**Kick-off: flying-wing survey drone for the rivers agency**

The national rivers agency is tendering for 200 electric flying-wing mapping drones a year. One ranger drives out alone, maps a flood plain and drives on. Wading and levelling by hand is too slow after a flood.

**The flight**
- Carry the agency's 0.4 kg camera: body 72 x 60 x 42 mm, lens 54 mm across and 40 mm long, four M3 threads on 60 x 48 mm. It looks straight down and must be kept clean.
- One hour in the air and at least 55 km of track on one charge. The agency's chargers serve 22.2 V lithium packs.
- Pull-ups to 4 g. Dry weather, 0 to 35 °C; surfaces reach 50 °C in the sun.

**Handling**
- No more than 6 kg ready to fly.
- Span under 2.4 m, the width of the tracks it starts from. Broken down, no piece over 1.3 m corner to corner.
- One person readies it and changes the battery without tools.

**Start and return**
- It starts from the agency's bungee, which pulls with 250 N through a ring of 6 mm wire.
- It returns into clearings 60 m across among 15 m trees, in wind up to 5 m/s, touching down at 6 m/s or less.
- It lands on grass and on gravel bars, and flies again the same day.
- If the flight computer dies, it must still come down at that speed.

**Money and shop**
- Factory cost €4,500 without the camera. The tender scores price first, so tools for the outer skins may cost €25,000 in all.
- We are a light-airframe shop. We have no room for laying up laminates, and two fitters for final assembly.

Please come back with a layout, the load cases and an honest list of what must still be tested.

## Design

## What an hour in the air asks

I plan on 4.5 kg. Adding up the pieces gives about 5.15 kg, so I size with the heavier figure.

- **Energy:** I allow 190 W in cruise. A 22.2 V, 10 Ah pack holds 222 Wh, which gives 222 / 190 = 1.17 h down to empty.
- **Track:** 18 m/s for an hour is 65 km.
- **Lift:** the plan area is about 0.72 m². At 18 m/s the lift coefficient is 50.5 N / (198 Pa x 0.72 m²) = 0.35, which leaves room to slow down.
- **Load cases:** 80 N of lift on each panel at 4 g, 250 N at launch, 30 N of static thrust, and the landing.

The battery lies under the main hatch and the camera under the front one. I estimate the balance at station 468 (mm aft of the nose), 38 mm ahead of the neutral point.

## The choices that shape it

| Question | Option | At the brief's limits | Result |
|---|---|---|---|
| Landing | Glide in on the belly | Over 15 m trees at 1:8 it needs 120 m | Loses |
| | Parachute | From 30 m up it drifts about 31 m in 5 m/s of wind | Chosen |
| Parachute leaves from | Top | Fins reach 165 mm below the chord plane, the belly about 81; fins and lens side land first | Loses |
| | Belly | Lands on its back; lens, fins and linkages point up | Chosen |
| Wing split | At the centre line | Each half is 1.43 m corner to corner, and the cut crosses the battery bay | Loses |
| | 170 mm each side | Panels are 1.12 m corner to corner | Chosen |
| Propeller | Fixed blades at the tail | They reach 141 mm above the shaft, the rear pad about 60; they strike the ground | Loses |
| | Folding blades at the tail | They trail aft, clear of bungee and ground | Chosen |
| Panel core | Solid foam | Over 1 kg more, which breaks the 6 kg limit | Loses |
| | Foam lattice | 2 mm webs, 19 mm apart | Chosen |

## Coming down on its back

A 1.5 m annular canopy, with a drag coefficient near 1.95, gives √(2 x 50.5 / (1.225 x 1.77 x 1.95)) = 4.9 m/s. Its bag is strapped to a belly door. When a servo arm turns away, a torsion spring throws the door open: 350 N mm, against about 130 from the weight of door and bag if the aircraft is upside down. The door folds back 175° onto a rubber buffer, out of the bridle's way.

A trigger with its own cell drives that servo. It fires on the autopilot's word, or when the autopilot falls silent in flight.

Four bridle legs run from aluminium lugs to a point 450 mm below the balance point, so the aircraft hangs level. I estimate 340 N as the canopy opens, first on the two front lugs. Two rubber bows, 20 mm high, meet the ground, with a plywood bulkhead under each foot. If pads and turf stop it in 23 mm, that is 4.9² / (2 x 9.81 x 0.023), about 53 g; I take 54. The 1.25 kg battery then pulls 330 N on each of two straps rated at 900 N, or about 660 N if the force peaks at twice its mean.

## Wing joints without tools

A 16 x 13 mm carbon tube carries the bending and a 10 x 8 mm tube behind it helps hold the twist. Lift acts 540 mm out. If only the longerons, at 51.5 mm, held the main tube, it would see 80 N x 488 mm = 39 N m. Over a section modulus of 227 mm³ that is 172 MPa, low for carbon tube.

Each panel slides on until a grooved pin is caught by a sprung slider. A button in a belly dish frees it. The servo's connector mates in the same movement.

## A thin skin in the sun

Without laminates, the skins are formed ASA sheet: 0.85 mm on the body, 0.4 mm on the panels. The spar's carbon caps carry the panel's bending: 29.6 N m / 0.038 m = 780 N, or 97 MPa in 8 x 1 mm. The skin holds the wing's shape and must not buckle.

Warm ASA grows. The adhesive therefore cures at 35 °C, so the skin is taut on any cooler day. At 50 °C and 4 g I estimate 0.15% strain, against 0.18% at which a cell buckles. That margin is thin.

## Elevons and propeller

Each elevon is 494 mm long and 52 mm deep behind its hinge. If the full 198 Pa acted on it at mid-depth, it would need 0.13 N m. The servo gives 0.25 N m continuously; a 15 mm arm on a 21 mm horn makes that 0.35 N m at neutral, and the ratio rises toward both ends of ±25°.

The 600 rpm/V motor gives 0.0159 N m/A. At full thrust, 32 A makes 0.51 N m against 0.55 rated. The 11 x 7 inch propeller sits directly on its shaft, through an adapter. The motor's own bearings carry the thrust.

## Launch hook and frame

The hook's throat is 8 mm high for the 6 mm ring and opens aft, so a slack bungee drops off. Its 13 x 1.9 mm shank sees 250 N x 5 mm / 53.5 mm³ = 23 MPa. A keel passes the pull into the battery tray and two bulkheads. Longerons and bulkheads slot into each other, so the frame sets its own positions before bonding.

## Materials and processes at 200 a year

| Pieces | Material | Process | What it asks of the shape |
|---|---|---|---|
| Shells, hatches, wing skins | ASA | Formed over plugs, routed | Open halves, no undercuts |
| Elevon skins | ASA, 0.6 mm | Laser-cut, bent hot | One bend, closed at the trailing edge |
| Wing cores | Rigid foam | Routed from both sides | Upright cells |
| Longerons, bulkheads, ribs, trays | Plywood, 3 to 6 mm | Laser | Flat, with tabs and laps |
| Fins | Plywood, 2.5 mm | Laser, painted | Flat |
| Hatch frames, parachute door, covers, horns | PA12 | Powder printing | Free, so bosses and hinges are built in |
| Landing pads | EPDM | Moulded | Parts on its middle plane |
| Yoke, adapter, pins | Aluminium | Milled or turned | Few set-ups |
| Motor mount, lugs; hook, lock sliders | Aluminium; stainless steel | Laser | Flat |

The skin-tool limit decides the first row. Moulds for injection would exceed it at this volume. The hatches also come off the upper shell's plug, which saves two tools.

Bought: motor, controller, servos, battery, autopilot, radios, parachute and its trigger, carbon tubes, blades and fasteners.

## Wiring, build and service

The battery's plug is its isolator. If the pack's own protection failed, a short could set leads and pack on fire, so the pack has a 50 A fuse at the root of its positive lead. The circuit draws 40 A at most, and the plug carries 60 A. Heavy leads run through a shunt on the power board to the controller in the tail. One converter makes 5 V for the avionics, another 6 V for the elevon servos. Two hoses join the pitot tube and static port to the airspeed sensor.

Build the frame, fit its equipment and bond it into the lower shell. Camera and battery follow, then the upper shell. The avionics tray goes in through the parachute opening, before the door. Panels and propeller come last.

In service, the battery is meant to come out through its finger-latched hatch, tilted, with its rear end first. Motor and controller leave through a screwed belly cover, and each wing servo comes away with its own cover.

## Against the brief

- **Camera, 0.4 kg:** fit and downward view met, with screws at 60 x 48 mm and a 56 mm hole for the 54 mm lens; it sits on four rubber dampers behind a glass window. Keeping it clean is to be tested, since the air slots under the nose open into its bay, and dust can also come forward from the tail's scoop. So a fine fleece covers the slots, and a foam ring seals the 2.4 mm between lens and window, pressing on the camera with under 1.5 N. How well the camera cools behind the filter must still be checked.
- **One hour, 55 km:** to be tested; 1.17 h and 76 km by calculation, down to empty. With the usual fifth left in the pack it is 0.93 h and 61 km, which misses the hour. Cruise must then take no more than 177 W, or the pack grow to 10.7 Ah.
- **22.2 V chargers:** met; the pack is 22.2 V, six cells.
- **4 g; 50 °C surfaces:** to be tested; the skin's margin is the weak point. If a cell buckles, the core's webs must stand closer.
- **Dry weather, 0 to 35 °C:** to be tested; the servos have no seals.
- **6 kg:** met by estimate at 5.15 kg; to be weighed.
- **Span 2.4 m:** met, 2.004 m over the fin screws.
- **Pieces 1.3 m:** met, 1.12 m.
- **One person, no tools:** met for the panels' locks, which work by hand; fitting them alone is to be tried. For the battery to be tested: its catches and buckles work by hand, but the pack is longer than the clear opening and has little room to tilt. Its way out past the hatch spring's cup must be drawn, and the hatch lengthened if it jams.
- **Bungee:** ring fits; 250 N to be tested.
- **60 m clearing, 6 m/s:** to be tested; 31 m of drift and 4.9 m/s estimated.
- **Grass, and flying again the same day:** to be tested. **Gravel:** missed. The pads take only a small part of the landing, which needs soft ground. Before release they must become taller and softer, at some cost in weight and drag, and be drop-tested on stones. Springy rubber peaks at twice its mean force, so to stay near 54 g without help from turf they must give about 46 mm, twice the 23, and the front one must still let the camera's hatch slide back.
- **Flight computer dead:** to be tested; the trigger has its own cell.
- **Cost and skin tools:** not costed; formed skins, shared plugs and laser-cut plywood serve them. Both sums need quotes before we tender.
- **Two fitters, 200 a year:** not shown; the hours of final assembly must be added up.

The model doesn't have the taller, softer pads yet: it still has the short, stiff ones.

design.py (build123d, millimetres) builds the pieces and their assembly, and ends with product, the parts list, where each made piece names the folder of its shop programs. Its other words: bodies: what moves as one, the first standing still; joins: how the copies of a body hold; joints: a tree, each at 0 in the pose drawn; stops: copies that meet at the end of a range; loops: pins that close a linkage; springs: their two ends; cables: drawn only; order: each copy with the way it comes from, and how far; show: about six seconds of the product at work; yearly: how many are made in a year; spec: the ratings, loads, sizes and flows of such a product; drives: what moves each axis; tools: tool points with their payload; balances: it walks, flies, swims or balances. Part 1 of 4:

FILE: design.py
"""Flying-wing survey drone: a blended body, two plug-in panels with elevons and fins, and a folding pusher.

x runs along the span and z up from the chord plane. A station is a distance aft of the nose, so y = -station.
"""
import math
from functools import cache, partial

from build123d import *


TOP, BELLY = 1, -1
CUT, KEEP = Mode.SUBTRACT, Mode.INTERSECT
FAR = 200  # length of a cut that goes right through
M3_CLEAR, NUT_HOLE = 3.4, 4.4

# ---- Wing plan and aerofoil
SPAN, FIN_T = 2000, 2.5
ROOT, TIP = 170, SPAN / 2 - FIN_T
ROOT_LE, ROOT_TE, TIP_LE, TIP_TE = 270, 672, 727, 929
WEDGE, STRAIGHT, LAND = 0.085, 0.7, 0.3  # 10% aerofoil, straight behind 70% of the chord
CAMBER = 9  # reflexed; it runs out toward the tip, which gives the washout
BODY_WALL, WING_WALL, ELEVON_WALL = 0.85, 0.4, 0.6
SEAM, JOINT_GAP, BOND, PLINTH = 0.08, 0.4, 0.15, 10
SEAM_LAP, SEAM_BEAD, SEAM_DEPTH, NOSE_SEAM, TAIL_SEAM = 7, 0.4, 3, (10, 165), (25, 100)  # strips behind the body's seam, and their first and last x

# ---- Centre body, a row every ROW from the centre line: leading edge, trailing edge, share of aerofoil, pod above, pod below
ROW, CREST, TAIL = 10, 0.31, 876
BODY_ROWS = [
    (0, 881, 0, 60, 80), (2, 879, 0, 60, 80), (6, 875, 0, 59, 79), (12, 868, 0, 57, 77), (20, 858, 0, 55, 74),
    (30, 842, 0.05, 50, 68), (43, 820, 0.15, 43, 59), (62, 794, 0.3, 33, 47), (102, 766, 0.5, 23, 33),
    (151, 740, 0.7, 14, 21), (184, 720, 0.85, 8, 12), (209, 704, 0.95, 4, 6), (225, 692, 1, 2, 3), (238, 684, 1, 1, 1),
    (249, 677, 1, 0, 0), (257, 673, 1, 0, 0), (264, 671, 1, 0, 0), (ROOT_LE, ROOT_TE, 1, 0, 0)]
POD_TAPER = {TOP: 0.45, BELLY: 0.55}

# ---- Fins
FIN_DEPTH, FIN_HEEL, FIN_TOE = 165, 944, 1008
FIN_FOOT, FIN_SCREWS, WASHER_T = 95, (766, 818, 870), 0.5
CHORD_Z = FIN_DEPTH

# ---- Hatches: width, first station, last station, corner radius, x of the catches
FRONT_HATCH, MAIN_HATCH = (112, 74, 198, 14, 39), (150, 274, 435, 14, 45)
HATCH_GAP, CATCH_BACK, LEVER_L, LEVER_W = 0.6, 15, 10, 4
FLANGE, LEDGE, FRAME_T, TONGUE_W = 7, 5.5, 2.8, 36
GASKET_W, GASKET_T, GASKET_FREE = 3, 1.4, 2
STIFFENER_IN, STIFFENER_W, STIFFENER_H, STIFFENER_FOOT, CROSS_RIB = 7, 1.2, 10, 4, 44
BOLT_D, BOLT_Z, BOLT_TIP, BOLT_BEVEL, BOLT_BACK, CATCH_TRAVEL = 4, -5.05, 12, 36, 9, 5
STEM_D, STEM_L, STEM_Z, RIM_H, RIM_W = 2, 10, -6.9, 4, 2
CATCH_SPRING = dict(wire=0.45, outer=3.8, active_coils=17, free_length=22, fitted_length=16)  # 3.4 N shut, 6.2 N drawn
LIFTER_BACK = 8.5  # the same spring lifts the freed hatch's rear edge by 5
CATCH_SLOT = (8.5, 3.2)

# ---- Landing pads and pitot tube
PAD_STATIONS, PAD_L, PAD_W, PAD_H, PAD_T, PAD_FOOT = (236, 784), 74, 30, 20, 6, 15
PITOT_D, PITOT_OUT, PITOT_Z = 4, 7, -7
PITOT_COLLAR, PITOT_END, PITOT_BORE = 8, 20, 1.6
STATIC_AT, STATIC_D, NIPPLE_D, NIPPLE_L = (-72, 100), 4, 3.5, 6  # the static port, low on the left of the nose

# ---- Openings in the belly
CAMERA_S, WINDOW_D, GLASS_D, GLASS_T, GLASS_Z, GLASS_TAPE = 150, 56, 62, 2, -63, 0.6
DOOR_W, DOOR_FRONT, DOOR_BACK, DOOR_R, DOOR_T, DOOR_SILL, DOOR_LEDGE, DOOR_SWING = 84, 482, 630, 8, 2, 11, 3, 175
KNUCKLE_R, KNUCKLE_W, LUG_W, DOOR_PIN_L, LINER_T = 3, 6, 6.75, 55, 0.9
DOOR_WIRE, COIL_R, COIL_TURNS, COIL_PITCH, COIL_FREE = 1.5, 5, 16.5, 1.6, 220  # 350 N mm shut, 70 open; door and pack weigh on it with 130
LEG_RISE, LEG_R, DOOR_LEG, SILL_LEG, ARBOR_D = 4, 3, 14, 6, 7.5
VENT_X, VENT_L, VENT_W, NOSE_VENT_S, TAIL_VENT_S = (-14, 0, 14), 30, 5, 88, 842
FILTER_LAP, FILTER_T, LENS_SEAL_W = 5, 3, 3
TAIL_COVER = (82, 664, 790, 6)  # width, first station, last station, corner radius
SCOOP_W, SCOOP_WALL, SCOOP_STATIONS, SCOOP_Z = 54, 1.2, (726, 742, 784), -70.5  # its mouth, the end of its lip, its tail
BUFFER_AT, BUFFER_D, BUFFER_H = 104, 10, 3  # from the door's hinge
DISH_L, DISH_W, DISH_IN, DISH_Z = 22, 13.6, 3, -12  # finger dish round a wing lock's button

# ---- Launch hook and parachute bridle
BOLT_SPAN, BAR_H = 32, 10  # each fitting's bar takes two M3 screws
LAUNCH_S, LAUNCH_Z, LAUNCH_T, LAUNCH_DROP, LAUNCH_L, SHANK_W, PRONG_H, THROAT = 292, -68, 1.9, 30, 32, 13, 7, 8
BRIDLE_STATIONS, BRIDLE_NOTCHES, CORD_D = (405, 618), (506, 606), 2.5  # a pair of lugs ahead of the balance point, a pair behind it
LUG_T, LUG_DROP, EYE_D, EYE_HOLE, EYE_SINK, EYE_OUT = 2.28, 28, 14, 6, 7.4, 5.5
BALANCE_S, BALANCE_Z, RING_DROP = 465, -11, 450  # with the canopy out; the legs meet in a ring square off that point, so that the aircraft hangs level

# ---- Plywood frame of the body
PLY, ROOT_PLY, FIREWALL_T, FIT, TAB = 3, 4, 6, 0.1, 20
LONGERON_X, LONGERON_ENDS, LAP_Z = 51.5, (44, 824), -6
BAY = LONGERON_X - PLY / 2
NOSE_S, BAY_S, FRONT_S, MAIN_S, REAR_S, FORMER_S, FIREWALL_S = 56, 210, 261, 463, 650, 754, 808  # one stands under each foot of the pads
TRAY_Z, FLOOR_Z, DECK_Z, SHELF_Z = -52, -31, -13, -3  # upper faces
TRAY_TABS, FLOOR_TABS, DECK_TABS, SHELF_S, SHELF_L = (300, 365), (122, 182), (534, 615), 380, 60
NOSE_HALF, FRONT_HALF, REAR_HALF, FIREWALL_HALF = 61, 135, 118, 58  # half widths of the bulkheads
KEEL_X, KEEL_TABS, KEEL_LAP_Z, KEEL_OVER = (LAUNCH_T + PLY) / 2, (278, 345, 412), -67, 8
AVIONICS_W, AVIONICS_BACK, AVIONICS_TABS, AVIONICS_SCREWS = 74, 622, (14, 26), [(-25, 615), (25, 615)]
DECK_OPENING = (-34.5, 34.5, 510, 607)
LONGERON_WINDOWS = [  # first station, last station, lower edge, upper edge
    (78, 140, -22, 9), (149, 199, -22, 25), (221, 250, -48, 30), (272, 352, -42, 8), (361, 451, -32, -13),
    (508, 588, -48, -23), (475, 638, 15, 36), (582, 638, -7, 8), (662, 740, 11, 26), (676, 698, -23, -1), (708, 730, -23, -1), (766, 794, -20, 15)]
SIDE_WINDOW_X, LEAD_WAY_D = 78, 14
BODY_RIB_X = ROOT - FIT - PLY / 2

# ---- Wing joint
MAIN_JOINER, REAR_JOINER = (500, 16, 13), (565, 10, 8)  # station, outside, bore
SLEEVE_WALL, SLEEVE_PLAY = 1, 0.1
PLUG_S, PLUG_W, PLUG_H, PLUG_L = 534, 14, 8, 12
LOCK_S, PEG_S = 440, 318
PIN_D, COLLAR_D, GROOVE_D, PIN_NOSE, PIN_SHANK = 6, 10, 3.6, 17, 13
SLIDER_T, SLIDER_W, SLIDER_TOP, LOCK_TRAVEL, LOCK_W, STOP_Y, BUTTON_W, BUTTON_Z = 1.9, 20, 6.5, 2.5, 10, 6.6, 8, -15.5
LOCK_X = ROOT - FIT - PLY - LOCK_W / 2
LOCK_SPRING = dict(wire=0.5, outer=4.6, active_coils=7, free_length=14, fitted_length=11)

# ---- Frame of a panel
RIB_X = (280, 350, 480, 620, 725, 830)
ROOT_RIB_X, TIP_RIB_X = ROOT + FIT + ROOT_PLY / 2, TIP - PLY / 2
SPAR_AT, CAP_W, CAP_T, TENON, WEB_TENON = 0.3, 8, 1, 8, 4
SPAR_WINDOWS, SPAR_WINDOW_L, SPAR_WINDOW_SHARE = range(390, 970, 38), 30, 0.55  # outboard of the joiner
ROOT_WINDOWS = [(332, 378, -5, 15), (454, 482, -7, 13)]
RIB_NOSE, RIB_TAIL, FIRST_RIB_END, RIBLET_L = 18, 22, 588, 45  # the outer four ribs only tie the rear web into the core
CORE_SLOT, CAP_REBATE, SLEEVE_ROOM, TIP_ROOM, NOTCH_W, NOTCH_L = 6.6, 8.6, 0.5, 2.5, 16, 14  # what the foam cores leave free
CELL_W, CELL_WEB, CELL_R, CELL_ROWS, CELL_TIES, NOSE_STRIP = 19, 2, 4.76, 11, (350, 540, 720), 3  # over a cell the skin bears 0.18% of strain; 4 g at 50 C asks 0.15%
SERVO_BAY_Z, LEAD_W, LEAD_TOP, LEAD_INLET = 6, 12, 3, (-44, 30)

# ---- Elevons; sizes along the hinge count from its inner end, and those across it forward from the hinge
ELEVON_IN, ELEVON_OUT, ELEVON_CHORD, ELEVON_GAP, LIP, HORN_AT = 354, 826, 52, 1.5, 3, 202
HORN_SCREWS = [(-3.5, -8.5), (3.5, -8.5), (0, -17)]
NOSE_R, HINGE_D, WEB_AT, HINGE_W, HINGE_INSET = 4.9, 2, 8.5, 4, 35
HINGE_SLOT_W, HINGE_SLOT_ANGLE, SKIN_HOLE = HINGE_W + 1.4, 45, 2.8
THROW, ARM, HORN, PLATE_Z = 25, 15, 21, 6.2
SERVO_AT, SERVO_Z, SERVO_LUGS = 85, -4.5, [(-8, -11), (-8, 26), (-35.5, 7.5)]
COVER, COVER_T, COVER_INSET = (-44, 16, -22, 37), 1.4, 4.5
BALL_L, LINK_L, ARM_T = 5, 17, 2
PUSHROD_L = 65
RELEASE_Z, CRADLE_T, CRADLE_PEGS = -63, 1.5, [(-20, -20), (-20, 5)]

# ---- Propeller, 11 x 7 inches: 30 N of thrust at 12,000 rpm and 32 A
HUB_S, PIVOT_X, YOKE_T, YOKE_H, ADAPTER_D = 892, 20, 10, 14, 14
PIVOT_D, YOKE_BORE, YOKE_PIN_HOLE = 3.1, 6.1, 2.2
BLADE_FOLD, BLADE_STOP = (85, 97), 97
BLADE_ROOT, HEEL, PITCH, PIVOT_L, PIVOT_SHANK = 8, 4.2, 178, 20, 13
BLADE_ROWS = [(7, 3, 6.5, 4.5), (16, 7.5, 10, 3.6), (30, 9, 14, 2.4), (50, 7.5, 18, 2), (75, 4.3, 19, 1.6), (100, 1.7, 15, 1.3),
              (115, 0.4, 9, 1), (121, 0, 4, 0.8)]  # from the pivot, bow, chord, thickness
MOTOR_D, MOTOR_L, SHAFT_D, SHAFT_L, MOTOR_PCD = 42, 47, 5, 78, 25
MOUNT_T, MOUNT_HOLES, LEADS_Z = 3.04, [(x, z) for x in (-28, 28) for z in (-16, 16)], -26
SINK_D = 6.8  # takes ISO 10642 M3
ADAPTER_L, ADAPTER_BORE, STUD_L, SET_SCREWS = 21, 17.5, 19, (7, 15)
DRIVE_PIN_X, DRIVE_PIN_DEPTH, DRIVE_PIN_FIT = 5, 4, 1.98
MOTOR_S = FIREWALL_S - FIREWALL_T / 2

# ---- Equipment: width, length, height
BATTERY, BATTERY_S = (66, 160, 54), 346  # it sets the balance at station 468, 38 ahead of the neutral point
STRAP_W, STRAP_T, STRAP_PITCH, BUCKLE, STRIP, STRIP_X = 20, 1.2, 80, (30, 26, 6), (20, 140, 2), 20
CAMERA, LENS_D, LENS_L, DAMPER_H = (72, 60, 42), 54, 40, 10
CAMERA_HOLES = [(x, y) for x in (-30, 30) for y in (-24, 24)]
DAMPER_HOLES = [(x, y) for x in (-42, 42) for y in (-31, 31)]
BOARD, BOARD_Z, STANDOFF_H = (84, 72, 1.6), 2, 8
BOARD_PLUGS = {"battery": (22, 28), "controller": (22, -28), "autopilot": (-6, -30), "servo rail": (-22, -30), "camera": (-22, 30)}
XT60, XT60_PITCH, XT60_HOLE, XT60_H = (15.6, 8.2, 8), 7.2, 4.5, 23.5  # body of each half, its pins, the mated pair
XT60_POLES = [(-XT60_PITCH / 2, 0), (XT60_PITCH / 2, 0)]
BOARD_HOLES = [(x, y) for x in (-37, 37) for y in (-31, 31)]
AUTOPILOT, FOAM_T = (64, 42, 15), 3
ESC, ESC_S, ESC_Z = (36, 70, 14), 703, -12
GNSS, RECEIVER, SHELF_X = (50, 50, 15), (22, 40, 10), 108
RADIO, RADIO_S, SENSOR_W, SENSOR_H = (28, 50, 11), 588, 22, 9
TRIGGER, TRIGGER_X, SERVO_PLUG, SERVO_PLUG_AT = (28, 44, 12), 72, (8, 14, 3), (-20, 9)
SWITCH_X, SWITCH_S, SWITCH_Z, SWITCH_D, SWITCH_WELL = 112, 281, -8, 7, 16  # under the right wing root, 75 above the ground
CORE_D, SERVO_CORES = 1.3, {"brown": -1.6, "red": 0, "orange": 1.6}
RELEASE_LEAD = (3, 474)
PACK_W, PACK_FRONT, PACK_BACK, PACK_STRAP_S, PACK_STRAP_T, PACK_STRAP_Z = 74, 498, 620, 560, 0.8, -61
WALL_S, WALL_DEPTH = PACK_FRONT - PLY / 2, 40

# ---- Worked out
TE_SWEEP = math.atan2(TIP_TE - ROOT_TE, TIP - ROOT)
ELEVON_L = (ELEVON_OUT - ELEVON_IN) / math.cos(TE_SWEEP)
HINGES = (HINGE_INSET, HORN_AT, ELEVON_L - HINGE_INSET)
FLANK = math.asin((NOSE_R - 0.05) / ELEVON_CHORD)
RELEASE_S = MAIN_S + PLY / 2 + CRADLE_T + 5
BEZEL_Z = GLASS_Z + GLASS_T + 0.5
AVIONICS_Z = DECK_Z - PLY
HOOK_S = RELEASE_S + ARM + 4
ROD_L = math.hypot(SERVO_AT, HORN + SERVO_Z - ARM)
PACK_TOP = AVIONICS_Z - PLY - 2
COIL_HALF = COIL_TURNS * COIL_PITCH / 2
COIL_ROOM, LEG_Z = COIL_HALF + 1.3, LEG_RISE + LEG_R
LUG_X = BAY + PLY + LUG_T / 2
STRAPS = (BATTERY_S - STRAP_PITCH / 2, BATTERY_S + STRAP_PITCH / 2)
BOLT_PAIR = [(-BOLT_SPAN / 2, 0), (BOLT_SPAN / 2, 0)]


# ================================================================ The skin

def row(x):
    """Leading edge, trailing edge, share of aerofoil and pod heights at x: a smooth curve along the rows, straight on the panel."""
    x = abs(x)
    if x >= ROOT:
        f = (x - ROOT) / (TIP - ROOT)
        return ROOT_LE + f * (TIP_LE - ROOT_LE), ROOT_TE + f * (TIP_TE - ROOT_TE), 1, 0, 0
    rows = [BODY_ROWS[1], *BODY_ROWS, [2 * b - a for a, b in zip(*BODY_ROWS[-2:])]]
    k, f = int(x // ROW), x % ROW / ROW
    weights = ((1 - f) ** 3, 3 * f ** 3 - 6 * f * f + 4, -3 * f ** 3 + 3 * f * f + 3 * f + 1, f ** 3)
    return [sum(w * v for w, v in zip(weights, column)) / 6 for column in zip(*rows[k:k + 4])]


def station(x, t):
    """The station at the share t of the chord."""
    le, te = row(x)[:2]
    return le + t * (te - le)


def ordinate(x, t, side):
    """How far the inside of the skin stands from the chord plane at the share t of the chord."""
    le, te, share, above, below = row(x)
    v = min(t / STRAIGHT, 1)
    camber = CAMBER * min((TIP - abs(x)) / (TIP - ROOT), 1)
    foil = (1 - t) * ((te - le) * WEDGE * math.sqrt(v * (2 - v)) + side * camber * 27 / 4 * v * (1 - v) ** 2)
    u = abs(t - CREST) / (CREST if t < CREST else 1 - CREST)
    pod = math.sqrt(max(1 - u * u, 0)) if t < CREST else (1 - POD_TAPER[side] * u * u) * math.sqrt(max(1 - u ** 20, 0))
    return LAND + share * foil + (above if side == TOP else below) * pod


def height(x, s, side, out=0):
    """The same at station s, for a face that lies `out` outside it."""
    le, te = row(x)[:2]
    inside = ordinate(x, min(max((s - le) / (te - le), 0), 1), side)
    return inside + out * math.hypot(1, *slopes(x, s, side)) if out else inside


def slopes(x, s, side):
    return height(x + 0.5, s, side) - height(x - 0.5, s, side), height(x, s + 0.5, side) - height(x, s - 0.5, side)


def on_skin(x, s, side, out=0):
    """The plane that touches the skin there, with its z outward."""
    across, aft = slopes(x, s, side)
    normal, forward = Vector(-across, aft, side), Vector(0, 1, -side * aft)
    return Plane((x, -s, side * height(x, s, side)), x_dir=forward.cross(normal), z_dir=normal).offset(out)


def aerofoil(x, side, out):
    """Points of half the section at x, from nose to tail, `out` outside the skin's inside."""
    n = 30
    shares = [min((k / n) ** 2 * (2.8 - 1.8 * k / n), 1) for k in range(n + 1)]
    line, inboard, outboard = ([Vector(x, -station(x + dx, t), side * ordinate(x + dx, t, side)) for t in shares] for dx in (0, -0.5, 0.5))
    points = []
    for k, point in enumerate(line):
        along = (line[min(k + 1, n)] - line[k - 1]).normalized() if k else Vector(0, 0, side)
        normal = Vector(0, along.Z, -along.Y) * side
        points.append(point + normal * out * math.hypot(1, (outboard[k] - inboard[k]).dot(normal)))
    points[-1] += Vector(0, -0.8, -0.95 * side) * out * abs(normal.Z)  # bevel of the trailing edge
    return points


def half_section(points, side, foot):
    """A spline through the points, closed `foot` beyond the chord plane."""
    front, back = (Vector(p.X, p.Y + way * max(foot, 0) / 10, -side * foot) for p, way in ((points[0], 1), (points[-1], -1)))
    rim = [points[-1], back, front, points[0]]
    return Wire([Edge.make_spline(points, parameters=list(range(len(points)))), *map(Edge.make_line, rim, rim[1:])])


@cache
def body_form(side, out, foot, reach):
    count = round(4 * reach / ROW)
    return Solid.make_loft([half_section(aerofoil(reach * (2 * k / count - 1), side, out), side, foot) for k in range(count + 1)])


@cache
def wing_form(side, out, foot, inner, outer):
    return Solid.make_loft([half_section(aerofoil(x, side, out), side, foot) for x in (inner, outer)], ruled=True)


def layer(side, low, high, outline):
    """A sheet that follows the skin between two distances from its inside, a little larger than the outline."""
    box, wires = outline.bounding_box(), []
    n = max(12, round(box.size.X / 6))
    for i in range(n + 1):
        x = box.min.X - 1 + (box.size.X + 2) * i / n
        stations = [-box.max.Y - 1 + (box.size.Y + 2) * k / n for k in range(n + 1)]
        a, b = ([Vector(x, -s, side * height(x, s, side, out)) for s in stations] for out in (low, high))
        wires.append(Wire([Edge.make_spline(a, parameters=list(range(n + 1))), Edge.make_line(a[-1], b[-1]),
                           Edge.make_spline(b[::-1], parameters=list(range(n + 1))), Edge.make_line(b[0], a[0])]))
    return Solid.make_loft(wires)


def patch(side, low, high, outline):
    """The same, trimmed to the outline in plan."""
    with BuildPart() as part:
        add(layer(side, low, high, outline))
        extrude(outline, amount=FAR, dir=(0, 0, side), mode=KEEP)
    return part.part


def rimmed(side, outer, outline, grow, hole=None):
    """A frame's flange under the skin, with a stiffening rim round its outside"""
    with BuildPart() as part:
        add(patch(side, -FRAME_T - RIM_H, outer, outline(grow, hole)))
        add(patch(side, -FRAME_T - RIM_H - 1, -FRAME_T, outline(grow - RIM_W)), mode=CUT)
    return part.part


# ================================================================ Planes and small helpers

def side_plane(x):
    """Stands fore and aft: its x is the station, its y the height."""
    return Plane((x, 0, 0), x_dir=(0, -1, 0), z_dir=(-1, 0, 0))


def cross_plane(s):
    """Stands across the body and faces aft: its y is the height."""
    return Plane.XZ.offset(s)


def level_plane(top):
    """The middle of a level plate with its upper face at `top`: its y is the station."""
    return Plane((0, 0, top - PLY / 2), x_dir=(1, 0, 0), z_dir=(0, 0, -1))


def swept(x, s, sweep):
    """A level plane whose x runs outward and aft."""
    return Plane((x, -s, 0), x_dir=(math.cos(sweep), -math.sin(sweep), 0), z_dir=(0, 0, 1))


def middle(thick):
    return Plane.XY.offset(-thick / 2)


def lug_z(s):
    """The height of a bridle lug's screws; its eye stands just clear of the belly."""
    return LUG_DROP - EYE_OUT - round(height(BAY + PLY, s, BELLY, BODY_WALL))


def hinge_station(x, ahead=0):
    return station(x, 1) - (ELEVON_CHORD + ahead) / math.cos(TE_SWEEP)


SPAR_SWEEP = math.atan2(station(TIP, SPAR_AT) - station(ROOT, SPAR_AT), TIP - ROOT)
SPAR = swept(ROOT, station(ROOT, SPAR_AT), SPAR_SWEEP).location * Rot(90, 0, 0)
HINGE = swept(ELEVON_IN, hinge_station(ELEVON_IN), TE_SWEEP).location
SERVO = HINGE * Pos(HORN_AT - 0.5, SERVO_AT, SERVO_Z)
RELEASE = Plane((0, -RELEASE_S, RELEASE_Z), x_dir=(0, 0, -1), z_dir=(0, 1, 0)).location
CRADLE = RELEASE * Rot(180, 0, 0)
POWER = Plane((0, PLY / 2 + STANDOFF_H - MAIN_S, BOARD_Z), x_dir=(0, 0, 1), z_dir=(0, 1, 0)).location  # upright, its parts face forward
DOOR_AXIS = Vector(0, -DOOR_BACK - 0.25, -height(0, DOOR_BACK, BELLY, BODY_WALL) - KNUCKLE_R - 0.3)
DOOR_HINGE = Plane(DOOR_AXIS, x_dir=(0, -1, 0), z_dir=(-1, 0, 0))  # its x points aft, its y up
COIL = DOOR_HINGE.location * Rot(0, 0, -math.degrees(math.atan(slopes(0, DOOR_BACK, BELLY)[1])))  # the spring's legs lie along the belly
SWUNG = DOOR_HINGE.location * Rot(0, 0, DOOR_SWING) * DOOR_HINGE.location.inverse()
BUFFER = SWUNG * on_skin(0, DOOR_BACK - BUFFER_AT, BELLY, BODY_WALL + BUFFER_H).location  # where the open door comes to lie
STATIC = on_skin(*STATIC_AT, BELLY)


def oblong(u0, u1, v0, v1, radius=0, mode=CUT):
    """A rectangle between two pairs of sides, in the open sketch."""
    with Locations(((u0 + u1) / 2, (v0 + v1) / 2)):
        if radius:
            RectangleRounded(abs(u1 - u0), abs(v1 - v0), radius, mode=mode)
        else:
            Rectangle(abs(u1 - u0), abs(v1 - v0), mode=mode)


def pair(x, y):
    return [(-x, y), (x, y)]


def in_bulkhead(place, spots):
    """Where spots on a piece lie in a bulkhead."""
    return [(p.X, p.Z) for p in ((place * Pos(*spot)).position for spot in spots)]


def circles(d, places, mode=CUT):
    with Locations(*places):
        Circle(d / 2, mode=mode)


def block(x0, x1, y0, y1, z0, z1, mode=Mode.ADD):
    """A box between three pairs of faces, in the open part."""
    with Locations(((x0 + x1) / 2, (y0 + y1) / 2, (z0 + z1) / 2)):
        Box(abs(x1 - x0), abs(y1 - y0), abs(z1 - z0), mode=mode)


def barrel(d, start, end, plane=Plane.XY, places=((0, 0),), mode=Mode.ADD):
    """Round bosses or bores square to a plane, in the open part."""
    with BuildSketch(plane.offset(start)) as round_face:
        circles(d, places, Mode.ADD)
    extrude(round_face.sketch, amount=end - start, dir=plane.z_dir, mode=mode)


def turned(*profile):
    """A solid of revolution about z through (radius, z)."""
    with BuildPart() as part:
        with BuildSketch(Plane.XZ):
            Polygon(*profile, align=None)
        revolve(axis=Axis.Z)
    return part.part


def mirrored(piece):
    with BuildPart() as part:
        add(piece)
        mirror(about=Plane.YZ, mode=Mode.REPLACE)
    return part.part


def plan(width, front, back, radius, grow=0, hole=None):
    """A rounded rectangle on the centre line, grown all round; with `hole`, a ring down to that growth."""
    with BuildSketch() as outline:
        for more, mode in [(grow, Mode.ADD)] + [(hole, CUT)] * (hole is not None):
            oblong(-width / 2 - more, width / 2 + more, more - front, -back - more, radius + more, mode)
    return outline.sketch


def fitted(plane, start, end, thick, n=32):
    """The outline of an upright plate that fills the skin from start to end, less the bond line."""
    runs, lines = [start + (end - start) * (1 - math.cos(math.pi * k / n)) / 2 for k in range(n + 1)], []
    for side in (TOP, BELLY):
        faces = [[plane.from_local_coords((u, 0, w)) for w in (-thick / 2, thick / 2)] for u in runs]
        lines.append([(u, side * min(height(p.X, -p.Y, side, -BOND) for p in both)) for u, both in zip(runs, faces)])
    with BuildSketch() as outline:
        with BuildLine():
            for points, k in zip(lines, (0, -1)):
                Spline(*points)
                Line(lines[0][k], lines[1][k])
        make_face()
    return outline.sketch


def crossing(width, thick, sweep):
    """How wide a slot in a plate of this thickness is for a member that crosses it askew."""
    return width / math.cos(sweep) + thick * math.tan(sweep) + 2 * FIT


def sleeve_d(joiner):
    return joiner[1] + 2 * SLEEVE_WALL


def sleeve_holes(*joiners):
    for joiner in joiners:
        circles(sleeve_d(joiner) + 2 * FIT, [(joiner[0], 0)])


def tube(outside, bore, length):
    with BuildPart() as part:
        with BuildSketch():
            Circle(outside / 2)
            Circle(bore / 2, mode=CUT)
        extrude(amount=length)
    return part.part


# ================================================================ Body shells, hatches and pads

@cache
def shell(side):
    with BuildPart() as part:
        add(body_form(side, BODY_WALL, -SEAM, ROOT - JOINT_GAP))
        add(body_form(side, 0, PLINTH, ROOT + ROW), mode=CUT)
        split(bisect_by=cross_plane(TAIL), keep=Keep.BOTTOM)  # the open tail lets the shaft and the cooling air out
    return part.part


def hatch_plan(hatch, grow=0, hole=None):
    return plan(*hatch[:4], grow, hole)


def upper_openings():
    return [hatch_plan(hatch, HATCH_GAP) for hatch in (FRONT_HATCH, MAIN_HATCH)]


def make_upper_shell():
    with BuildPart() as part:
        add(shell(TOP))
        for opening in upper_openings():
            extrude(opening, amount=FAR, mode=CUT)
    return part.part


def door_plan(grow=0, hole=None):
    """The door together with the sill that carries its hinge."""
    return plan(DOOR_W, DOOR_FRONT, DOOR_BACK + DOOR_SILL, DOOR_R, grow, hole)


def door_leaf(grow):
    with BuildSketch() as outline:
        add(door_plan(grow))
        oblong(-FAR, FAR, -DOOR_BACK - grow, -DOOR_BACK - FAR)
    return outline.sketch


def tail_plan(grow=0, hole=None):
    return plan(*TAIL_COVER, grow, hole)


def vents(s):
    with BuildSketch() as slots:
        with Locations(*[(x, -s) for x in VENT_X]):
            SlotOverall(VENT_L, VENT_W, rotation=90)
    return slots.sketch


def lower_openings():
    """Parachute door, tail cover, camera window, arming switch, air outlets, the wing locks' dishes, and slots for hook and lugs"""
    with BuildSketch() as openings:
        add([door_plan(HATCH_GAP), tail_plan(0.4), vents(NOSE_VENT_S), vents(TAIL_VENT_S)])
        circles(WINDOW_D + 1, [(0, -CAMERA_S)], Mode.ADD)
        circles(SWITCH_WELL + 1, [(SWITCH_X, -SWITCH_S)], Mode.ADD)
        with Locations(*pair(LOCK_X - DISH_IN, -LOCK_S)):
            RectangleRounded(DISH_W, DISH_L, 4)
        with Locations((0, -LAUNCH_S)):
            SlotOverall(LAUNCH_L + 3, LAUNCH_T + 1.5, rotation=90)
        with Locations(*[spot for s in BRIDLE_STATIONS for spot in pair(LUG_X, -s)]):
            SlotOverall(EYE_D + 3.5, LUG_T + 1.5, rotation=90)
    return openings.sketch


def make_lower_shell():
    with BuildPart() as part:
        add(shell(BELLY))
        extrude(lower_openings(), amount=-FAR, mode=CUT)
        barrel(PITOT_D + FIT, -5, 10, cross_plane(0), [(0, PITOT_Z)], CUT)
        barrel(STATIC_D + FIT, -2, 3, STATIC, mode=CUT)
    return part.part


@cache
def seam_strip(t, inner, outer):
    """Both shells lap onto it and are bonded there, along the leading (t = 0) or the trailing edge (t = 1)"""
    aft, runs = 1 - 2 * t, range(inner, outer + 1, 5)
    edges = [[(x, -station(x, t) - aft * depth * math.hypot(1, station(x + 0.5, t) - station(x - 0.5, t))) for x in runs] for depth in (SEAM_BEAD, SEAM_DEPTH)]
    with BuildSketch() as outline:
        with BuildLine():
            for points, k in zip(edges, (0, -1)):
                Spline(*points)
                Line(edges[0][k], edges[1][k])
        make_face()
    with BuildPart() as part:
        for side in (TOP, BELLY):
            with BuildPart():
                extrude(outline.sketch, amount=SEAM_LAP, dir=(0, 0, side))
                add(body_form(side, -BOND, PLINTH, ROOT + ROW), mode=KEEP)
    return part.part


def make_right_nose_strip():
    return seam_strip(0, *NOSE_SEAM)


def make_left_nose_strip():
    return mirrored(seam_strip(0, *NOSE_SEAM))


def make_right_tail_strip():
    return seam_strip(1, *TAIL_SEAM)


def make_left_tail_strip():
    return mirrored(seam_strip(1, *TAIL_SEAM))


def catch_places(hatch):
    """Each catch lies on the inside of its hatch, with its origin at the lever and its y forward."""
    half = 8
    return [on_skin(way * hatch[4], hatch[2] - CATCH_BACK - half, TOP).location * Pos(0, -half, 0) for way in (1, -1)]


def lever_slots(hatch):
    with BuildSketch() as slots:
        spots = [(place * Pos(0, CATCH_TRAVEL / 2, BODY_WALL / 2)).position for place in catch_places(hatch)]
        with Locations(*[(p.X, p.Y) for p in spots]):
            SlotOverall(*CATCH_SLOT, rotation=90)
    return slots.sketch


def hatch_lid(hatch):
    with BuildPart() as part:
        add(shell(TOP))
        extrude(hatch_plan(hatch), amount=FAR, mode=KEEP)
        extrude(lever_slots(hatch), amount=FAR, mode=CUT)
    return part.part


def lifter_plane(hatch):
    return on_skin(0, hatch[2] - LIFTER_BACK, TOP)


def hatch_frame(hatch):
    """A flange that is bonded under the shell, a ledge sunk for the gasket, and a cup for the spring that lifts the hatch"""
    seat, bore = -CATCH_SPRING["fitted_length"], CATCH_SPRING["outer"] + 0.5
    with BuildPart() as part:
        add(rimmed(TOP, -FIT, partial(hatch_plan, hatch), FLANGE, -LEDGE))
        add(patch(TOP, -GASKET_T, 2, hatch_plan(hatch, HATCH_GAP)), mode=CUT)
        with BuildSketch(lifter_plane(hatch).offset(seat - 1.5)):
            Circle(bore / 2 + 1.2)
            oblong(-bore / 2 - 1.2, bore / 2 + 1.2, 0, -LEDGE, mode=Mode.ADD)
        extrude(amount=1.3 - seat - GASKET_T)
        barrel(bore, seat, 0, lifter_plane(hatch), mode=CUT)
    return part.part


def gasket(hatch):
    """Open-cell foam tape, which the hatch squeezes by 30% with 0.01 N a millimetre"""
    return patch(TOP, -GASKET_T, GASKET_FREE - GASKET_T, hatch_plan(hatch, -0.5, -0.5 - GASKET_W))


def stiffener_plan(hatch, wide):
    """A rail along the hatch's front and sides, and a rib across it ahead of the catches."""
    width, front, back = hatch[:3]
    with BuildSketch() as outline:
        add(hatch_plan(hatch, -STIFFENER_IN, -STIFFENER_IN - wide))
        oblong(-width, width, 2 * STIFFENER_IN - back, -back)
        oblong(STIFFENER_IN - width / 2, width / 2 - STIFFENER_IN, CROSS_RIB - back, CROSS_RIB + wide - back, mode=Mode.ADD)
    return outline.sketch


def tongue(hatch):
    """Bonded under the hatch: its lip hooks under the front ledge, and its rails keep the hatch's edges down on the gasket"""
    front = hatch[1]
    with BuildSketch() as lip:
        add(plan(TONGUE_W, front + 2, front + 20, 3))
    with BuildSketch() as foot:
        add([stiffener_plan(hatch, STIFFENER_FOOT), lip.sketch])
    with BuildSketch() as beside_lip:
        add(hatch_plan(hatch))
        add([stiffener_plan(hatch, STIFFENER_W), lip.sketch], mode=CUT)
    with BuildSketch() as beside_rails:
        add(hatch_plan(hatch))
        add(stiffener_plan(hatch, STIFFENER_W), mode=CUT)
    with BuildPart() as part:
        add(patch(TOP, -STIFFENER_H, -FIT, foot.sketch))
        add(patch(TOP, -STIFFENER_H - 1, -FRAME_T - 1.8, beside_rails.sketch), mode=CUT)
        add(patch(TOP, -STIFFENER_H - 1, -1, beside_lip.sketch), mode=CUT)
        add(patch(TOP, -FRAME_T - FIT, 2, plan(TONGUE_W + 6, front - 2, front + LEDGE + 1, 1)), mode=CUT)
    return part.part


def make_front_hatch():
    return hatch_lid(FRONT_HATCH)


def make_main_hatch():
    return hatch_lid(MAIN_HATCH)


def make_front_hatch_frame():
    return hatch_frame(FRONT_HATCH)


def make_main_hatch_frame():
    return hatch_frame(MAIN_HATCH)


def make_front_gasket():
    return gasket(FRONT_HATCH)


def make_main_gasket():
    return gasket(MAIN_HATCH)


def make_front_tongue():
    return tongue(FRONT_HATCH)


def make_main_tongue():
    return tongue(MAIN_HATCH)


def make_catch_housing():
    mouth, floor = 8, BOLT_BACK + CATCH_SPRING["fitted_length"]
    with BuildPart() as part:
        with BuildSketch(Plane.XZ.offset(mouth)):
            circles(BOLT_D + 3.4, [(0, BOLT_Z)], Mode.ADD)
            oblong(-BOLT_D / 2 - 1.7, BOLT_D / 2 + 1.7, BOLT_Z, -0.18, mode=Mode.ADD)
        extrude(amount=-(mouth + floor + 2))
        barrel(BOLT_D + 0.3, -floor, mouth, Plane.XZ, [(0, BOLT_Z)], CUT)
        barrel(2, -floor - 2, -floor, Plane.XZ, [(0, BOLT_Z)], CUT)
        with BuildSketch():  # the ends of the pin's slot are the bolt's stops
            oblong(-STEM_D / 2 - 0.2, STEM_D / 2 + 0.2, -STEM_D / 2, CATCH_TRAVEL + STEM_D / 2, mode=Mode.ADD)
        extrude(amount=BOLT_Z, mode=CUT)
    return part.part


CATCH_BOLT = [(0, -BOLT_TIP), (BOLT_D / 2, -BOLT_TIP), (BOLT_D / 2, BOLT_BACK), (1.3, BOLT_BACK), (1.3, BOLT_BACK + 2.7), (1, BOLT_BACK + 3), (0, BOLT_BACK + 3)]


def make_catch_bolt():
    """It reaches 2.5 under the ledge; the bevel on its underside, which is its +y, lets the hatch snap shut."""
    with BuildPart() as part:
        add(turned(*CATCH_BOLT))
        split(bisect_by=Plane((0, -BOLT_D / 2, -BOLT_TIP), z_dir=Vector(0, 0, 1).rotate(Axis.X, BOLT_BEVEL)), keep=Keep.TOP)
        barrel(STEM_D + FIT, -BOLT_D, BOLT_D, Plane.XZ, mode=CUT)
    return part.part


def make_catch_lever():
    under = BODY_WALL + 0.3
    with BuildPart() as part:
        with BuildSketch(Plane.XY.offset(under)):
            with Locations((0, CATCH_TRAVEL / 2)):
                SlotOverall(LEVER_L, LEVER_W, rotation=90)
        extrude(amount=2.8)
        fillet(part.edges().group_by(Axis.Z)[-1], 0.9)
        barrel(STEM_D + FIT, under, STEM_Z + STEM_L, mode=CUT)  # for the steel pin that joins it to its bolt
    return part.part


def coil(wire, outer, fitted_length, **_):
    return tube(outer, outer - 2 * wire, fitted_length)


def make_catch_spring():
    return coil(**CATCH_SPRING)


def make_landing_pad():
    """A rubber bow on two feet, on which the aircraft comes down under its parachute."""
    with BuildPart() as part:
        with BuildSketch(Plane.YZ):
            Ellipse(PAD_L / 2, PAD_H)
            Ellipse(PAD_L / 2 - PAD_FOOT, PAD_H - PAD_T, mode=CUT)
            oblong(-PAD_L, PAD_L, -PAD_L, 0)
        extrude(amount=PAD_W, both=True)
        with BuildSketch():
            RectangleRounded(PAD_W, PAD_L - 1, PAD_W / 2 - 1)
        extrude(amount=2 * PAD_H, mode=KEEP)
    return part.part


def pad_place(s):
    front, back = (Vector(0, -at, height(0, at, TOP, BODY_WALL)) for at in (s - (PAD_L - PAD_FOOT) / 2, s + (PAD_L - PAD_FOOT) / 2))
    return Plane((front + back) / 2, x_dir=(1, 0, 0), z_dir=Vector(1, 0, 0).cross(front - back)).location


PITOT = [(PITOT_BORE / 2, -PITOT_OUT), (1.2, -PITOT_OUT), (PITOT_D / 2, 2.5 - PITOT_OUT), (PITOT_D / 2, PITOT_COLLAR), (3.3, PITOT_COLLAR),
         (3.3, PITOT_COLLAR + 4), (1.75, PITOT_COLLAR + 4), (1.75, PITOT_END - 1), (1.4, PITOT_END), (PITOT_BORE / 2, PITOT_END)]


def make_pitot_block():
    """Bonded into the nose, it guides the tube"""
    with BuildPart() as part:
        add(body_form(BELLY, -FIT, PLINTH, 2 * ROW))
        block(-9, 9, 1, -PITOT_COLLAR, PITOT_Z - 6, PITOT_Z + 6, KEEP)
        barrel(PITOT_D + FIT, -1, PITOT_COLLAR, cross_plane(0), [(0, PITOT_Z)], CUT)
    return part.part


def make_pitot_tube():
    return turned(*PITOT)


def make_static_port():
    """Its z points out through the skin, with which it ends flush"""
    flange = -1.5
    return turned((0.5, BODY_WALL), (STATIC_D / 2, BODY_WALL), (STATIC_D / 2, -0.25), (4.5, -0.25), (4.5, flange), (NIPPLE_D / 2, flange),
                  (NIPPLE_D / 2, flange - NIPPLE_L), (0.5, flange - NIPPLE_L))


# ================================================================ Camera window, parachute door and tail cover

def make_window_bezel():
    with BuildSketch() as ring:
        circles(GLASS_D + 10, [(0, -CAMERA_S)], Mode.ADD)
    with BuildPart() as part:
        add(patch(BELLY, -20, -FIT, ring.sketch))
        split(bisect_by=Plane.XY.offset(BEZEL_Z), keep=Keep.BOTTOM)
        barrel(GLASS_D + 2, GLASS_Z, 0, places=[(0, -CAMERA_S)], mode=CUT)
        barrel(WINDOW_D - 2, -FAR, 0, places=[(0, -CAMERA_S)], mode=CUT)
    return part.part


def make_switch_well():
    """The arming switch is sunk in it, where a finger reaches it from the front while the aircraft stands."""
    centre = [(SWITCH_X, -SWITCH_S)]
    with BuildSketch() as ring:
        circles(SWITCH_WELL + 7, centre, Mode.ADD)
    with BuildPart() as part:
        barrel(SWITCH_WELL + 6, -40, SWITCH_Z + PLY, places=centre)
        add(layer(BELLY, -FIT, 30, ring.sketch), mode=CUT)
        barrel(SWITCH_WELL, -FAR, SWITCH_Z, places=centre, mode=CUT)
        barrel(SWITCH_D + 0.4, -FAR, 0, places=centre, mode=CUT)
    return part.part


def make_window_tape():
    return tube(GLASS_D, WINDOW_D - 1, GLASS_TAPE)


def make_window_glass():
    with BuildPart() as part:
        barrel(GLASS_D, 0, GLASS_T)
    return part.part


def make_lens_seal():
    """A foam ring on the glass that keeps dust from the lens; drawn as the lens's rim squeezes it, from 3 to 2.4."""
    return tube(LENS_D, LENS_D - 2 * LENS_SEAL_W, PLATE_TOP - LENS_L - GLASS_Z - GLASS_TAPE - GLASS_T)


def make_slot_filter():
    """Bonded by its rim over the air slots under the nose, it keeps dust out of the camera's bay."""
    run = VENT_L / 2 + FILTER_LAP
    outline = plan(2 * VENT_X[-1] + VENT_W + 2 * FILTER_LAP, NOSE_VENT_S - run, NOSE_VENT_S + run, FILTER_LAP)
    return patch(BELLY, -FIT - FILTER_T, -FIT, outline)


def coil_window():
    """Room for the hinge's spring in the open part."""
    with Locations(COIL):
        block(-COIL_R - LEG_R, COIL_R + LEG_R, -FAR, LEG_Z + 2, -COIL_ROOM, COIL_ROOM, CUT)


def leg_groove(way, length):
    """The seat of the spring's forward (-1) or aft (1) leg in the open part."""
    with Locations(COIL * Pos(0, 0, way * COIL_HALF)):
        block(0, way * (COIL_R + LEG_R + length + 0.6), LEG_Z - DOOR_WIRE / 2, LEG_Z + 2, -DOOR_WIRE / 2 - 0.3, DOOR_WIRE / 2 + 0.3, CUT)


def hinge_planes(inner, width):
    return DOOR_HINGE.offset(inner), DOOR_HINGE.offset(-inner - width)


def make_door_frame():
    """Its walls line the bay up to the avionics tray, flush with the opening, so that the pack finds no ledge."""
    with BuildSketch() as liner:
        add(door_leaf(LINER_T - DOOR_LEDGE))
        oblong(-FAR, FAR, 0, -PACK_FRONT - 0.3)
    with BuildPart() as part:
        extrude(Plane.XY.offset(AVIONICS_Z - 0.5) * liner.sketch, amount=-70)
        add(layer(BELLY, -2, 40, liner.sketch), mode=CUT)
        add(rimmed(BELLY, BODY_WALL, door_plan, FLANGE - 1))
        add(patch(BELLY, -FIT, 3, door_plan(FLANGE + 1, HATCH_GAP - 0.3)), mode=CUT)
        add(patch(BELLY, BODY_WALL - DOOR_T - FIT, 4, door_leaf(HATCH_GAP)), mode=CUT)
        extrude(door_leaf(-DOOR_LEDGE), amount=-FAR, mode=CUT)
        extrude(plan(DOOR_W, DOOR_FRONT, DOOR_FRONT + 2 * DOOR_R + 1, DOOR_R, HATCH_GAP), amount=-FAR, mode=CUT)  # way for the door's hook
        with BuildSketch(*hinge_planes(DOOR_PIN_L / 2 - LUG_W, LUG_W)):
            Circle(KNUCKLE_R)
            Polygon((1, -KNUCKLE_R + 0.4), (DOOR_SILL - 2, 5), (DOOR_SILL - 2, 8), (1, 8), align=None)
            Circle(HINGE_D / 2 + 0.05, mode=CUT)
        extrude(amount=LUG_W)
        coil_window()
        leg_groove(1, SILL_LEG)
    return part.part


HOOK_W, HOOK_RAMP, BRIDGE_W, BRIDGE_L = 10, 22, 8, 30


def make_parachute_door():
    """Its spring throws it open with the pack that is strapped to it, and it folds back along the belly, out of the bridle's way."""
    tip = HOOK_S
    with BuildPart() as part:
        add(patch(BELLY, BODY_WALL - DOOR_T, BODY_WALL, door_leaf(0)))
        with BuildSketch():  # notches for the bridle's legs, and for the frame's hinge lugs
            with Locations(*[spot for s in BRIDLE_NOTCHES for spot in pair(DOOR_W / 2, -s)]):
                SlotOverall(16, CORD_D + 2)
            with Locations(*pair((DOOR_PIN_L - LUG_W) / 2, -DOOR_BACK)):
                Rectangle(LUG_W + 0.5, 2 * KNUCKLE_R + 1)
        extrude(amount=-FAR, mode=CUT)
        with BuildSketch(*hinge_planes(COIL_ROOM, KNUCKLE_W)):
            Circle(KNUCKLE_R)
            Polygon((-1, -KNUCKLE_R + 0.4), (-1, 5.3), (-12, 4.3), (-12, 2.4), align=None)
            Circle(HINGE_D / 2 + 0.15, mode=CUT)
        extrude(amount=KNUCKLE_W)
        with Locations(COIL * Pos(-COIL_R - LEG_R, 0, -COIL_HALF)):
            block(0, -DOOR_LEG - 2, LEG_Z - 2.2, LEG_Z + 0.6, -2.4, 2.4)
        coil_window()
        leg_groove(-1, DOOR_LEG)
        with BuildSketch(side_plane(BRIDGE_W / 2)):  # bridge for the pack's strap
            front, back = PACK_STRAP_S - BRIDGE_L / 2, PACK_STRAP_S + BRIDGE_L / 2
            Polygon((front - 8, -height(0, front - 8, BELLY)), (back + 8, -height(0, back + 8, BELLY)), (back - 2, PACK_STRAP_Z + 2), (front + 2, PACK_STRAP_Z + 2),
                    align=None)
            oblong(PACK_STRAP_S - STRAP_W / 2 - 0.5, PACK_STRAP_S + STRAP_W / 2 + 0.5, PACK_STRAP_Z - 6, PACK_STRAP_Z)
        extrude(amount=BRIDGE_W)
        with BuildSketch(side_plane(HOOK_W / 2)):  # the hook hangs on the release servo's arm; lines slide over its sloping back
            Polygon((tip, -height(0, tip, BELLY)), (tip + HOOK_RAMP, -height(0, tip + HOOK_RAMP, BELLY)), (tip + 2, RELEASE_Z + 3), (tip, RELEASE_Z + 3), align=None)
            oblong(tip - 6, tip + 1, RELEASE_Z + 0.05, RELEASE_Z + 3, mode=Mode.ADD)
        extrude(amount=HOOK_W)
        with BuildSketch(cross_plane(tip)) as ramps:  # the arm wedges the door shut
            for way in (1, -1):
                Polygon((way * 2.5, RELEASE_Z), (way * 5.5, RELEASE_Z), (way * 5.5, RELEASE_Z + 1.2), align=None)
        extrude(ramps.sketch, amount=6, dir=(0, 1, 0), mode=CUT)
    return part.part


def make_door_spring():
    """Its legs rise through the hinge and lie on door and sill; shutting the door winds it tighter."""
    with BuildPart() as part:
        with BuildSketch(Plane.XZ):
            with Locations((COIL_R, 0)):
                SlotCenterToCenter(2 * COIL_HALF, DOOR_WIRE, rotation=90)
        revolve(axis=Axis.Z)
        for way, length in ((-1, DOOR_LEG), (1, SILL_LEG)):
            with BuildLine(Plane.XY.offset(way * COIL_HALF)) as leg:
                FilletPolyline((way * COIL_R, -0.2), (way * COIL_R, LEG_Z), (way * (COIL_R + LEG_R + length), LEG_Z), radius=LEG_R)
            with BuildSketch(Plane((way * COIL_R, -0.2, way * COIL_HALF), z_dir=(0, 1, 0))):
                Circle(DOOR_WIRE / 2 - 0.01)
            sweep(path=leg.line)
    return part.part


def make_spring_arbor():
    return tube(ARBOR_D, HINGE_D + 0.4, 2 * COIL_ROOM - 0.6)


def make_door_buffer():
    return turned((0, 0), (BUFFER_D / 2, 0), (BUFFER_D / 2 - 0.8, -BUFFER_H), (0, -BUFFER_H))


def make_parachute():
    """Pilot chute, canopy and lines in their bag, which gives way round the door's hook, bridge and spring."""
    outline = plan(PACK_W, PACK_FRONT, PACK_BACK, 12)
    with BuildPart() as part:
        extrude(outline, amount=-90)
        split(bisect_by=Plane.XY.offset(PACK_TOP), keep=Keep.BOTTOM)
        add(layer(BELLY, BODY_WALL - DOOR_T, 40, outline), mode=CUT)
        barrel(2 * (DOOR_BACK - PACK_FRONT - 1), -PACK_W, PACK_W, DOOR_HINGE, mode=KEEP)
        block(-PACK_W, PACK_W, STRAP_W / 2 + 1 - PACK_STRAP_S, -STRAP_W / 2 - 1 - PACK_STRAP_S, -FAR, PACK_STRAP_Z, CUT)
        block(-BRIDGE_W, BRIDGE_W, BRIDGE_L - PACK_STRAP_S, -BRIDGE_L - PACK_STRAP_S, -FAR, PACK_STRAP_Z + 2, CUT)
        block(-HOOK_W, HOOK_W, 0, -HOOK_S - HOOK_RAMP, -FAR, RELEASE_Z, CUT)
        block(COIL_HALF - 4, COIL_HALF + 4, DOOR_LEG + 12 - DOOR_BACK, -DOOR_BACK, -FAR, DOOR_AXIS.Z + LEG_Z + 1, CUT)
    return part.part


def make_pack_strap():
    """An elastic loop: the door pulls the bag out by it, and the pilot chute then draws the canopy from the bag."""
    with BuildPart() as part:
        with BuildSketch(cross_plane(PACK_STRAP_S)):
            for more, mode in ((PACK_STRAP_T, Mode.ADD), (0, CUT)):
                oblong(-PACK_W / 2 - more, PACK_W / 2 + more, PACK_STRAP_Z - more, PACK_TOP + more, more, mode)
        extrude(amount=STRAP_W / 2, both=True)
    return part.part

def make_release_cradle():
    with BuildPart() as part:
        with BuildSketch(Plane.XY.offset(-5 - CRADLE_T)):
            oblong(-40, -4, -30, 15, 3, Mode.ADD)
            circles(9, [(RELEASE_Z - z, x) for x, z in in_bulkhead(POWER, BOARD_HOLES)])  # room for a screw of the power board
        extrude(amount=CRADLE_T)
        barrel(5.5, -5, -1, places=[(x, -y) for x, y in SERVO_LUGS])
        barrel(1.7, -7, 0, places=[(x, -y) for x, y in SERVO_LUGS], mode=CUT)
        barrel(5, -5 - CRADLE_T - PLY, -5 - CRADLE_T, places=CRADLE_PEGS)
    return part.part


def cover_frame(outline, wall, screws, rim=False):
    """Bonded inside the belly's skin: a ledge for a flush cover, and a boss for each of its screws."""
    with BuildPart() as part:
        add(rimmed(BELLY, -FIT, outline, 5, -2.5) if rim else patch(BELLY, -FRAME_T, -FIT, outline(5, -2.5)))
        add(patch(BELLY, wall - COVER_T - 0.03, 2, outline(0.4)), mode=CUT)
        for plane in screws:
            barrel(7, -7.5, -COVER_T - 0.01, plane)
            barrel(1.7, -8, 0, plane, mode=CUT)
    return part.part


def tail_screws():
    width, front, back, _ = TAIL_COVER
    return [on_skin(x, s, BELLY, BODY_WALL) for run in (front + COVER_INSET, back - COVER_INSET) for x, s in pair(width / 2 - COVER_INSET, run)]


def make_tail_frame():
    return cover_frame(tail_plan, BODY_WALL, tail_screws(), rim=True)


def make_tail_cover():
    """The motor and its controller come out through its opening. Its scoop of 650 mm2 feeds both with air, and carries the door's buffer."""
    mouth, lip, tail = SCOOP_STATIONS
    inside = -height(SCOOP_W / 2, tail, BELLY) + 2
    with BuildPart() as part:
        with BuildSketch(side_plane(SCOOP_W / 2)):
            Polygon((mouth, inside), (mouth, SCOOP_Z), (lip, SCOOP_Z), (tail, inside), align=None)
        extrude(amount=SCOOP_W)
        add(layer(BELLY, -30, BODY_WALL - COVER_T / 2, tail_plan()), mode=CUT)
        add(patch(BELLY, BODY_WALL - COVER_T, BODY_WALL, tail_plan()))
        barrel(BUFFER_D + 2, 0, 1.5, Plane(BUFFER))
        for way in (1, -1):  # two ducts, with a wall between them under the buffer
            with BuildSketch(side_plane(way * SCOOP_W / 4)):
                Polygon((mouth, inside), (mouth, SCOOP_Z + SCOOP_WALL), (lip - 0.4, SCOOP_Z + SCOOP_WALL), (tail - 2 * SCOOP_WALL, inside), align=None)
            extrude(amount=SCOOP_W / 4 - SCOOP_WALL, both=True, mode=CUT)
        for plane in tail_screws():
            barrel(2.4, -3, 1, plane, mode=CUT)
    return part.part


# ================================================================ Frame of the body

WALL_TAB = (DECK_Z - PLY - 28, DECK_Z - PLY - 12)
BULKHEADS = [(s, PLY) for s in (NOSE_S, BAY_S, FRONT_S, MAIN_S, REAR_S)] + [(s, FIREWALL_T) for s in (FORMER_S, FIREWALL_S)]


def mortise(s, top, length=TAB):
    oblong(s - length / 2 - FIT, s + length / 2 + FIT, top - PLY - FIT, top + FIT)


def make_longeron():
    with BuildPart() as part:
        with BuildSketch(middle(PLY)):
            add(fitted(side_plane(LONGERON_X), *LONGERON_ENDS, PLY, 48))
            front, back = FRONT_HATCH[1] - FLANGE - 2, BAY_S  # room for the hatch frames
            Polygon(*[(s, height(LONGERON_X, s, TOP) - 9) for s in (front, back)], (back, FAR), (front, FAR), align=None, mode=CUT)
            oblong(FRONT_S, MAIN_HATCH[2] + FLANGE + 3, 18, FAR, 8)
            oblong(FRONT_S, MAIN_HATCH[1], 18, FAR)
            for s, thick in BULKHEADS:
                oblong(s - thick / 2 - FIT, s + thick / 2 + FIT, LAP_Z, FAR)
            for top, tabs in ((TRAY_Z, TRAY_TABS), (FLOOR_Z, FLOOR_TABS), (DECK_Z, DECK_TABS), (SHELF_Z, [SHELF_S])):
                for s in tabs:
                    mortise(s, top)
            sleeve_holes(MAIN_JOINER, REAR_JOINER)
            circles(LEAD_WAY_D, [(PLUG_S, 0)])
            circles(NUT_HOLE, [(s + ds, lug_z(s)) for s in BRIDLE_STATIONS for ds, _ in BOLT_PAIR])
            oblong(WALL_S - PLY / 2 - FIT, WALL_S + PLY / 2 + FIT, WALL_TAB[0] - FIT, WALL_TAB[1] + FIT)
            for window in LONGERON_WINDOWS:
                oblong(*window, 5)
        extrude(amount=PLY)
    return part.part


def bulkhead_outline(s, thick, half):
    with BuildSketch() as outline:
        add(fitted(cross_plane(s), -half, half, thick, 48))
        for way in (1, -1):
            oblong(way * (BAY - FIT), way * (BAY + PLY + FIT), -FAR, LAP_Z)
    return outline.sketch


def keel_notch():
    oblong(KEEL_X - PLY / 2 - FIT, KEEL_X + PLY / 2 + FIT, -FAR, KEEL_LAP_Z)


def make_nose_bulkhead():
    with BuildPart() as part:
        with BuildSketch(middle(PLY)):
            add(bulkhead_outline(NOSE_S, PLY, NOSE_HALF))
            circles(7, [(0, PITOT_Z)])
            circles(22, pair(30, -5))
        extrude(amount=PLY)
    return part.part


def make_camera_bulkhead():
    with BuildPart() as part:
        with BuildSketch(middle(PLY)):
            add(bulkhead_outline(BAY_S, PLY, NOSE_HALF))
            oblong(-40, 40, -62, 28, 8)
        extrude(amount=PLY)
    return part.part


def make_front_bulkhead():
    """Its middle is the battery's end stop."""
    with BuildPart() as part:
        with BuildSketch(middle(PLY)):
            add(bulkhead_outline(FRONT_S, PLY, FRONT_HALF))
            for way in (1, -1):
                oblong(way * 30, way * 44, -58, 38, 6)
            oblong(-23, 23, 8, 42, 8)
            keel_notch()
            circles(30, pair(SIDE_WINDOW_X, 0))
        extrude(amount=PLY)
    return part.part


def make_main_bulkhead():
    with BuildPart() as part:
        with BuildSketch(middle(PLY)):
            add(bulkhead_outline(MAIN_S, PLY, BODY_RIB_X - PLY / 2))
            oblong(-BODY_RIB_X - 1, BODY_RIB_X + 1, -TENON / 2, TENON / 2, mode=Mode.ADD)
            oblong(-47, 47, 0, 33, 5)
            keel_notch()
            circles(5.2, in_bulkhead(CRADLE, CRADLE_PEGS))
            circles(M3_CLEAR, in_bulkhead(POWER, BOARD_HOLES))
            circles(32, pair(SIDE_WINDOW_X, 0))
            circles(20, pair(SIDE_WINDOW_X + 40, 3))
        extrude(amount=PLY)
    return part.part


def make_rear_bulkhead():
    with BuildPart() as part:
        with BuildSketch(middle(PLY)):
            add(bulkhead_outline(REAR_S, PLY, REAR_HALF))
            oblong(-42, 42, -8, 36, 8)
            oblong(-28, 28, -52, -36, 6)
            circles(22, pair(SIDE_WINDOW_X - 4, 0))
        extrude(amount=PLY)
    return part.part


def make_parachute_wall():
    """Keeps the canopy off the release servo."""
    with BuildPart() as part:
        with BuildSketch(middle(PLY)):
            oblong(-BAY, BAY, DECK_Z - PLY - WALL_DEPTH, DECK_Z - PLY, mode=Mode.ADD)
            oblong(-BAY - PLY, BAY + PLY, *WALL_TAB, mode=Mode.ADD)
            for way in (1, -1):
                oblong(way * (AVIONICS_TABS[0] - FIT), way * (AVIONICS_TABS[1] + FIT), AVIONICS_Z - PLY - FIT, 0)
            circles(12, in_bulkhead(POWER, BOARD_HOLES) + in_bulkhead(RELEASE, SERVO_LUGS))  # a driver reaches these screws from the parachute's bay
        extrude(amount=PLY)
    return part.part


def make_tail_former():
    """An arch under the rear pad; the motor passes beneath it."""
    with BuildPart() as part:
        with BuildSketch(middle(FIREWALL_T)):
            add(bulkhead_outline(FORMER_S, FIREWALL_T, NOSE_HALF))
            oblong(-35, 35, -FAR, 22, 6)
            oblong(-BAY, BAY, -FAR, LAP_Z)
            oblong(-FAR, FAR, -FAR, LAP_Z - 10)
        extrude(amount=FIREWALL_T)
    return part.part


def make_firewall():
    """The motor goes through it from the front."""
    with BuildPart() as part:
        with BuildSketch(middle(FIREWALL_T)):
            add(bulkhead_outline(FIREWALL_S, FIREWALL_T, FIREWALL_HALF))
            circles(MOTOR_D + 4, [(0, 0)])
            oblong(-9, 9, LEADS_Z - 5, 0, 3)
            circles(NUT_HOLE, MOUNT_HOLES)
            circles(12, pair(39, 0) + pair(20, -28))  # cooling air
        extrude(amount=FIREWALL_T)
    return part.part
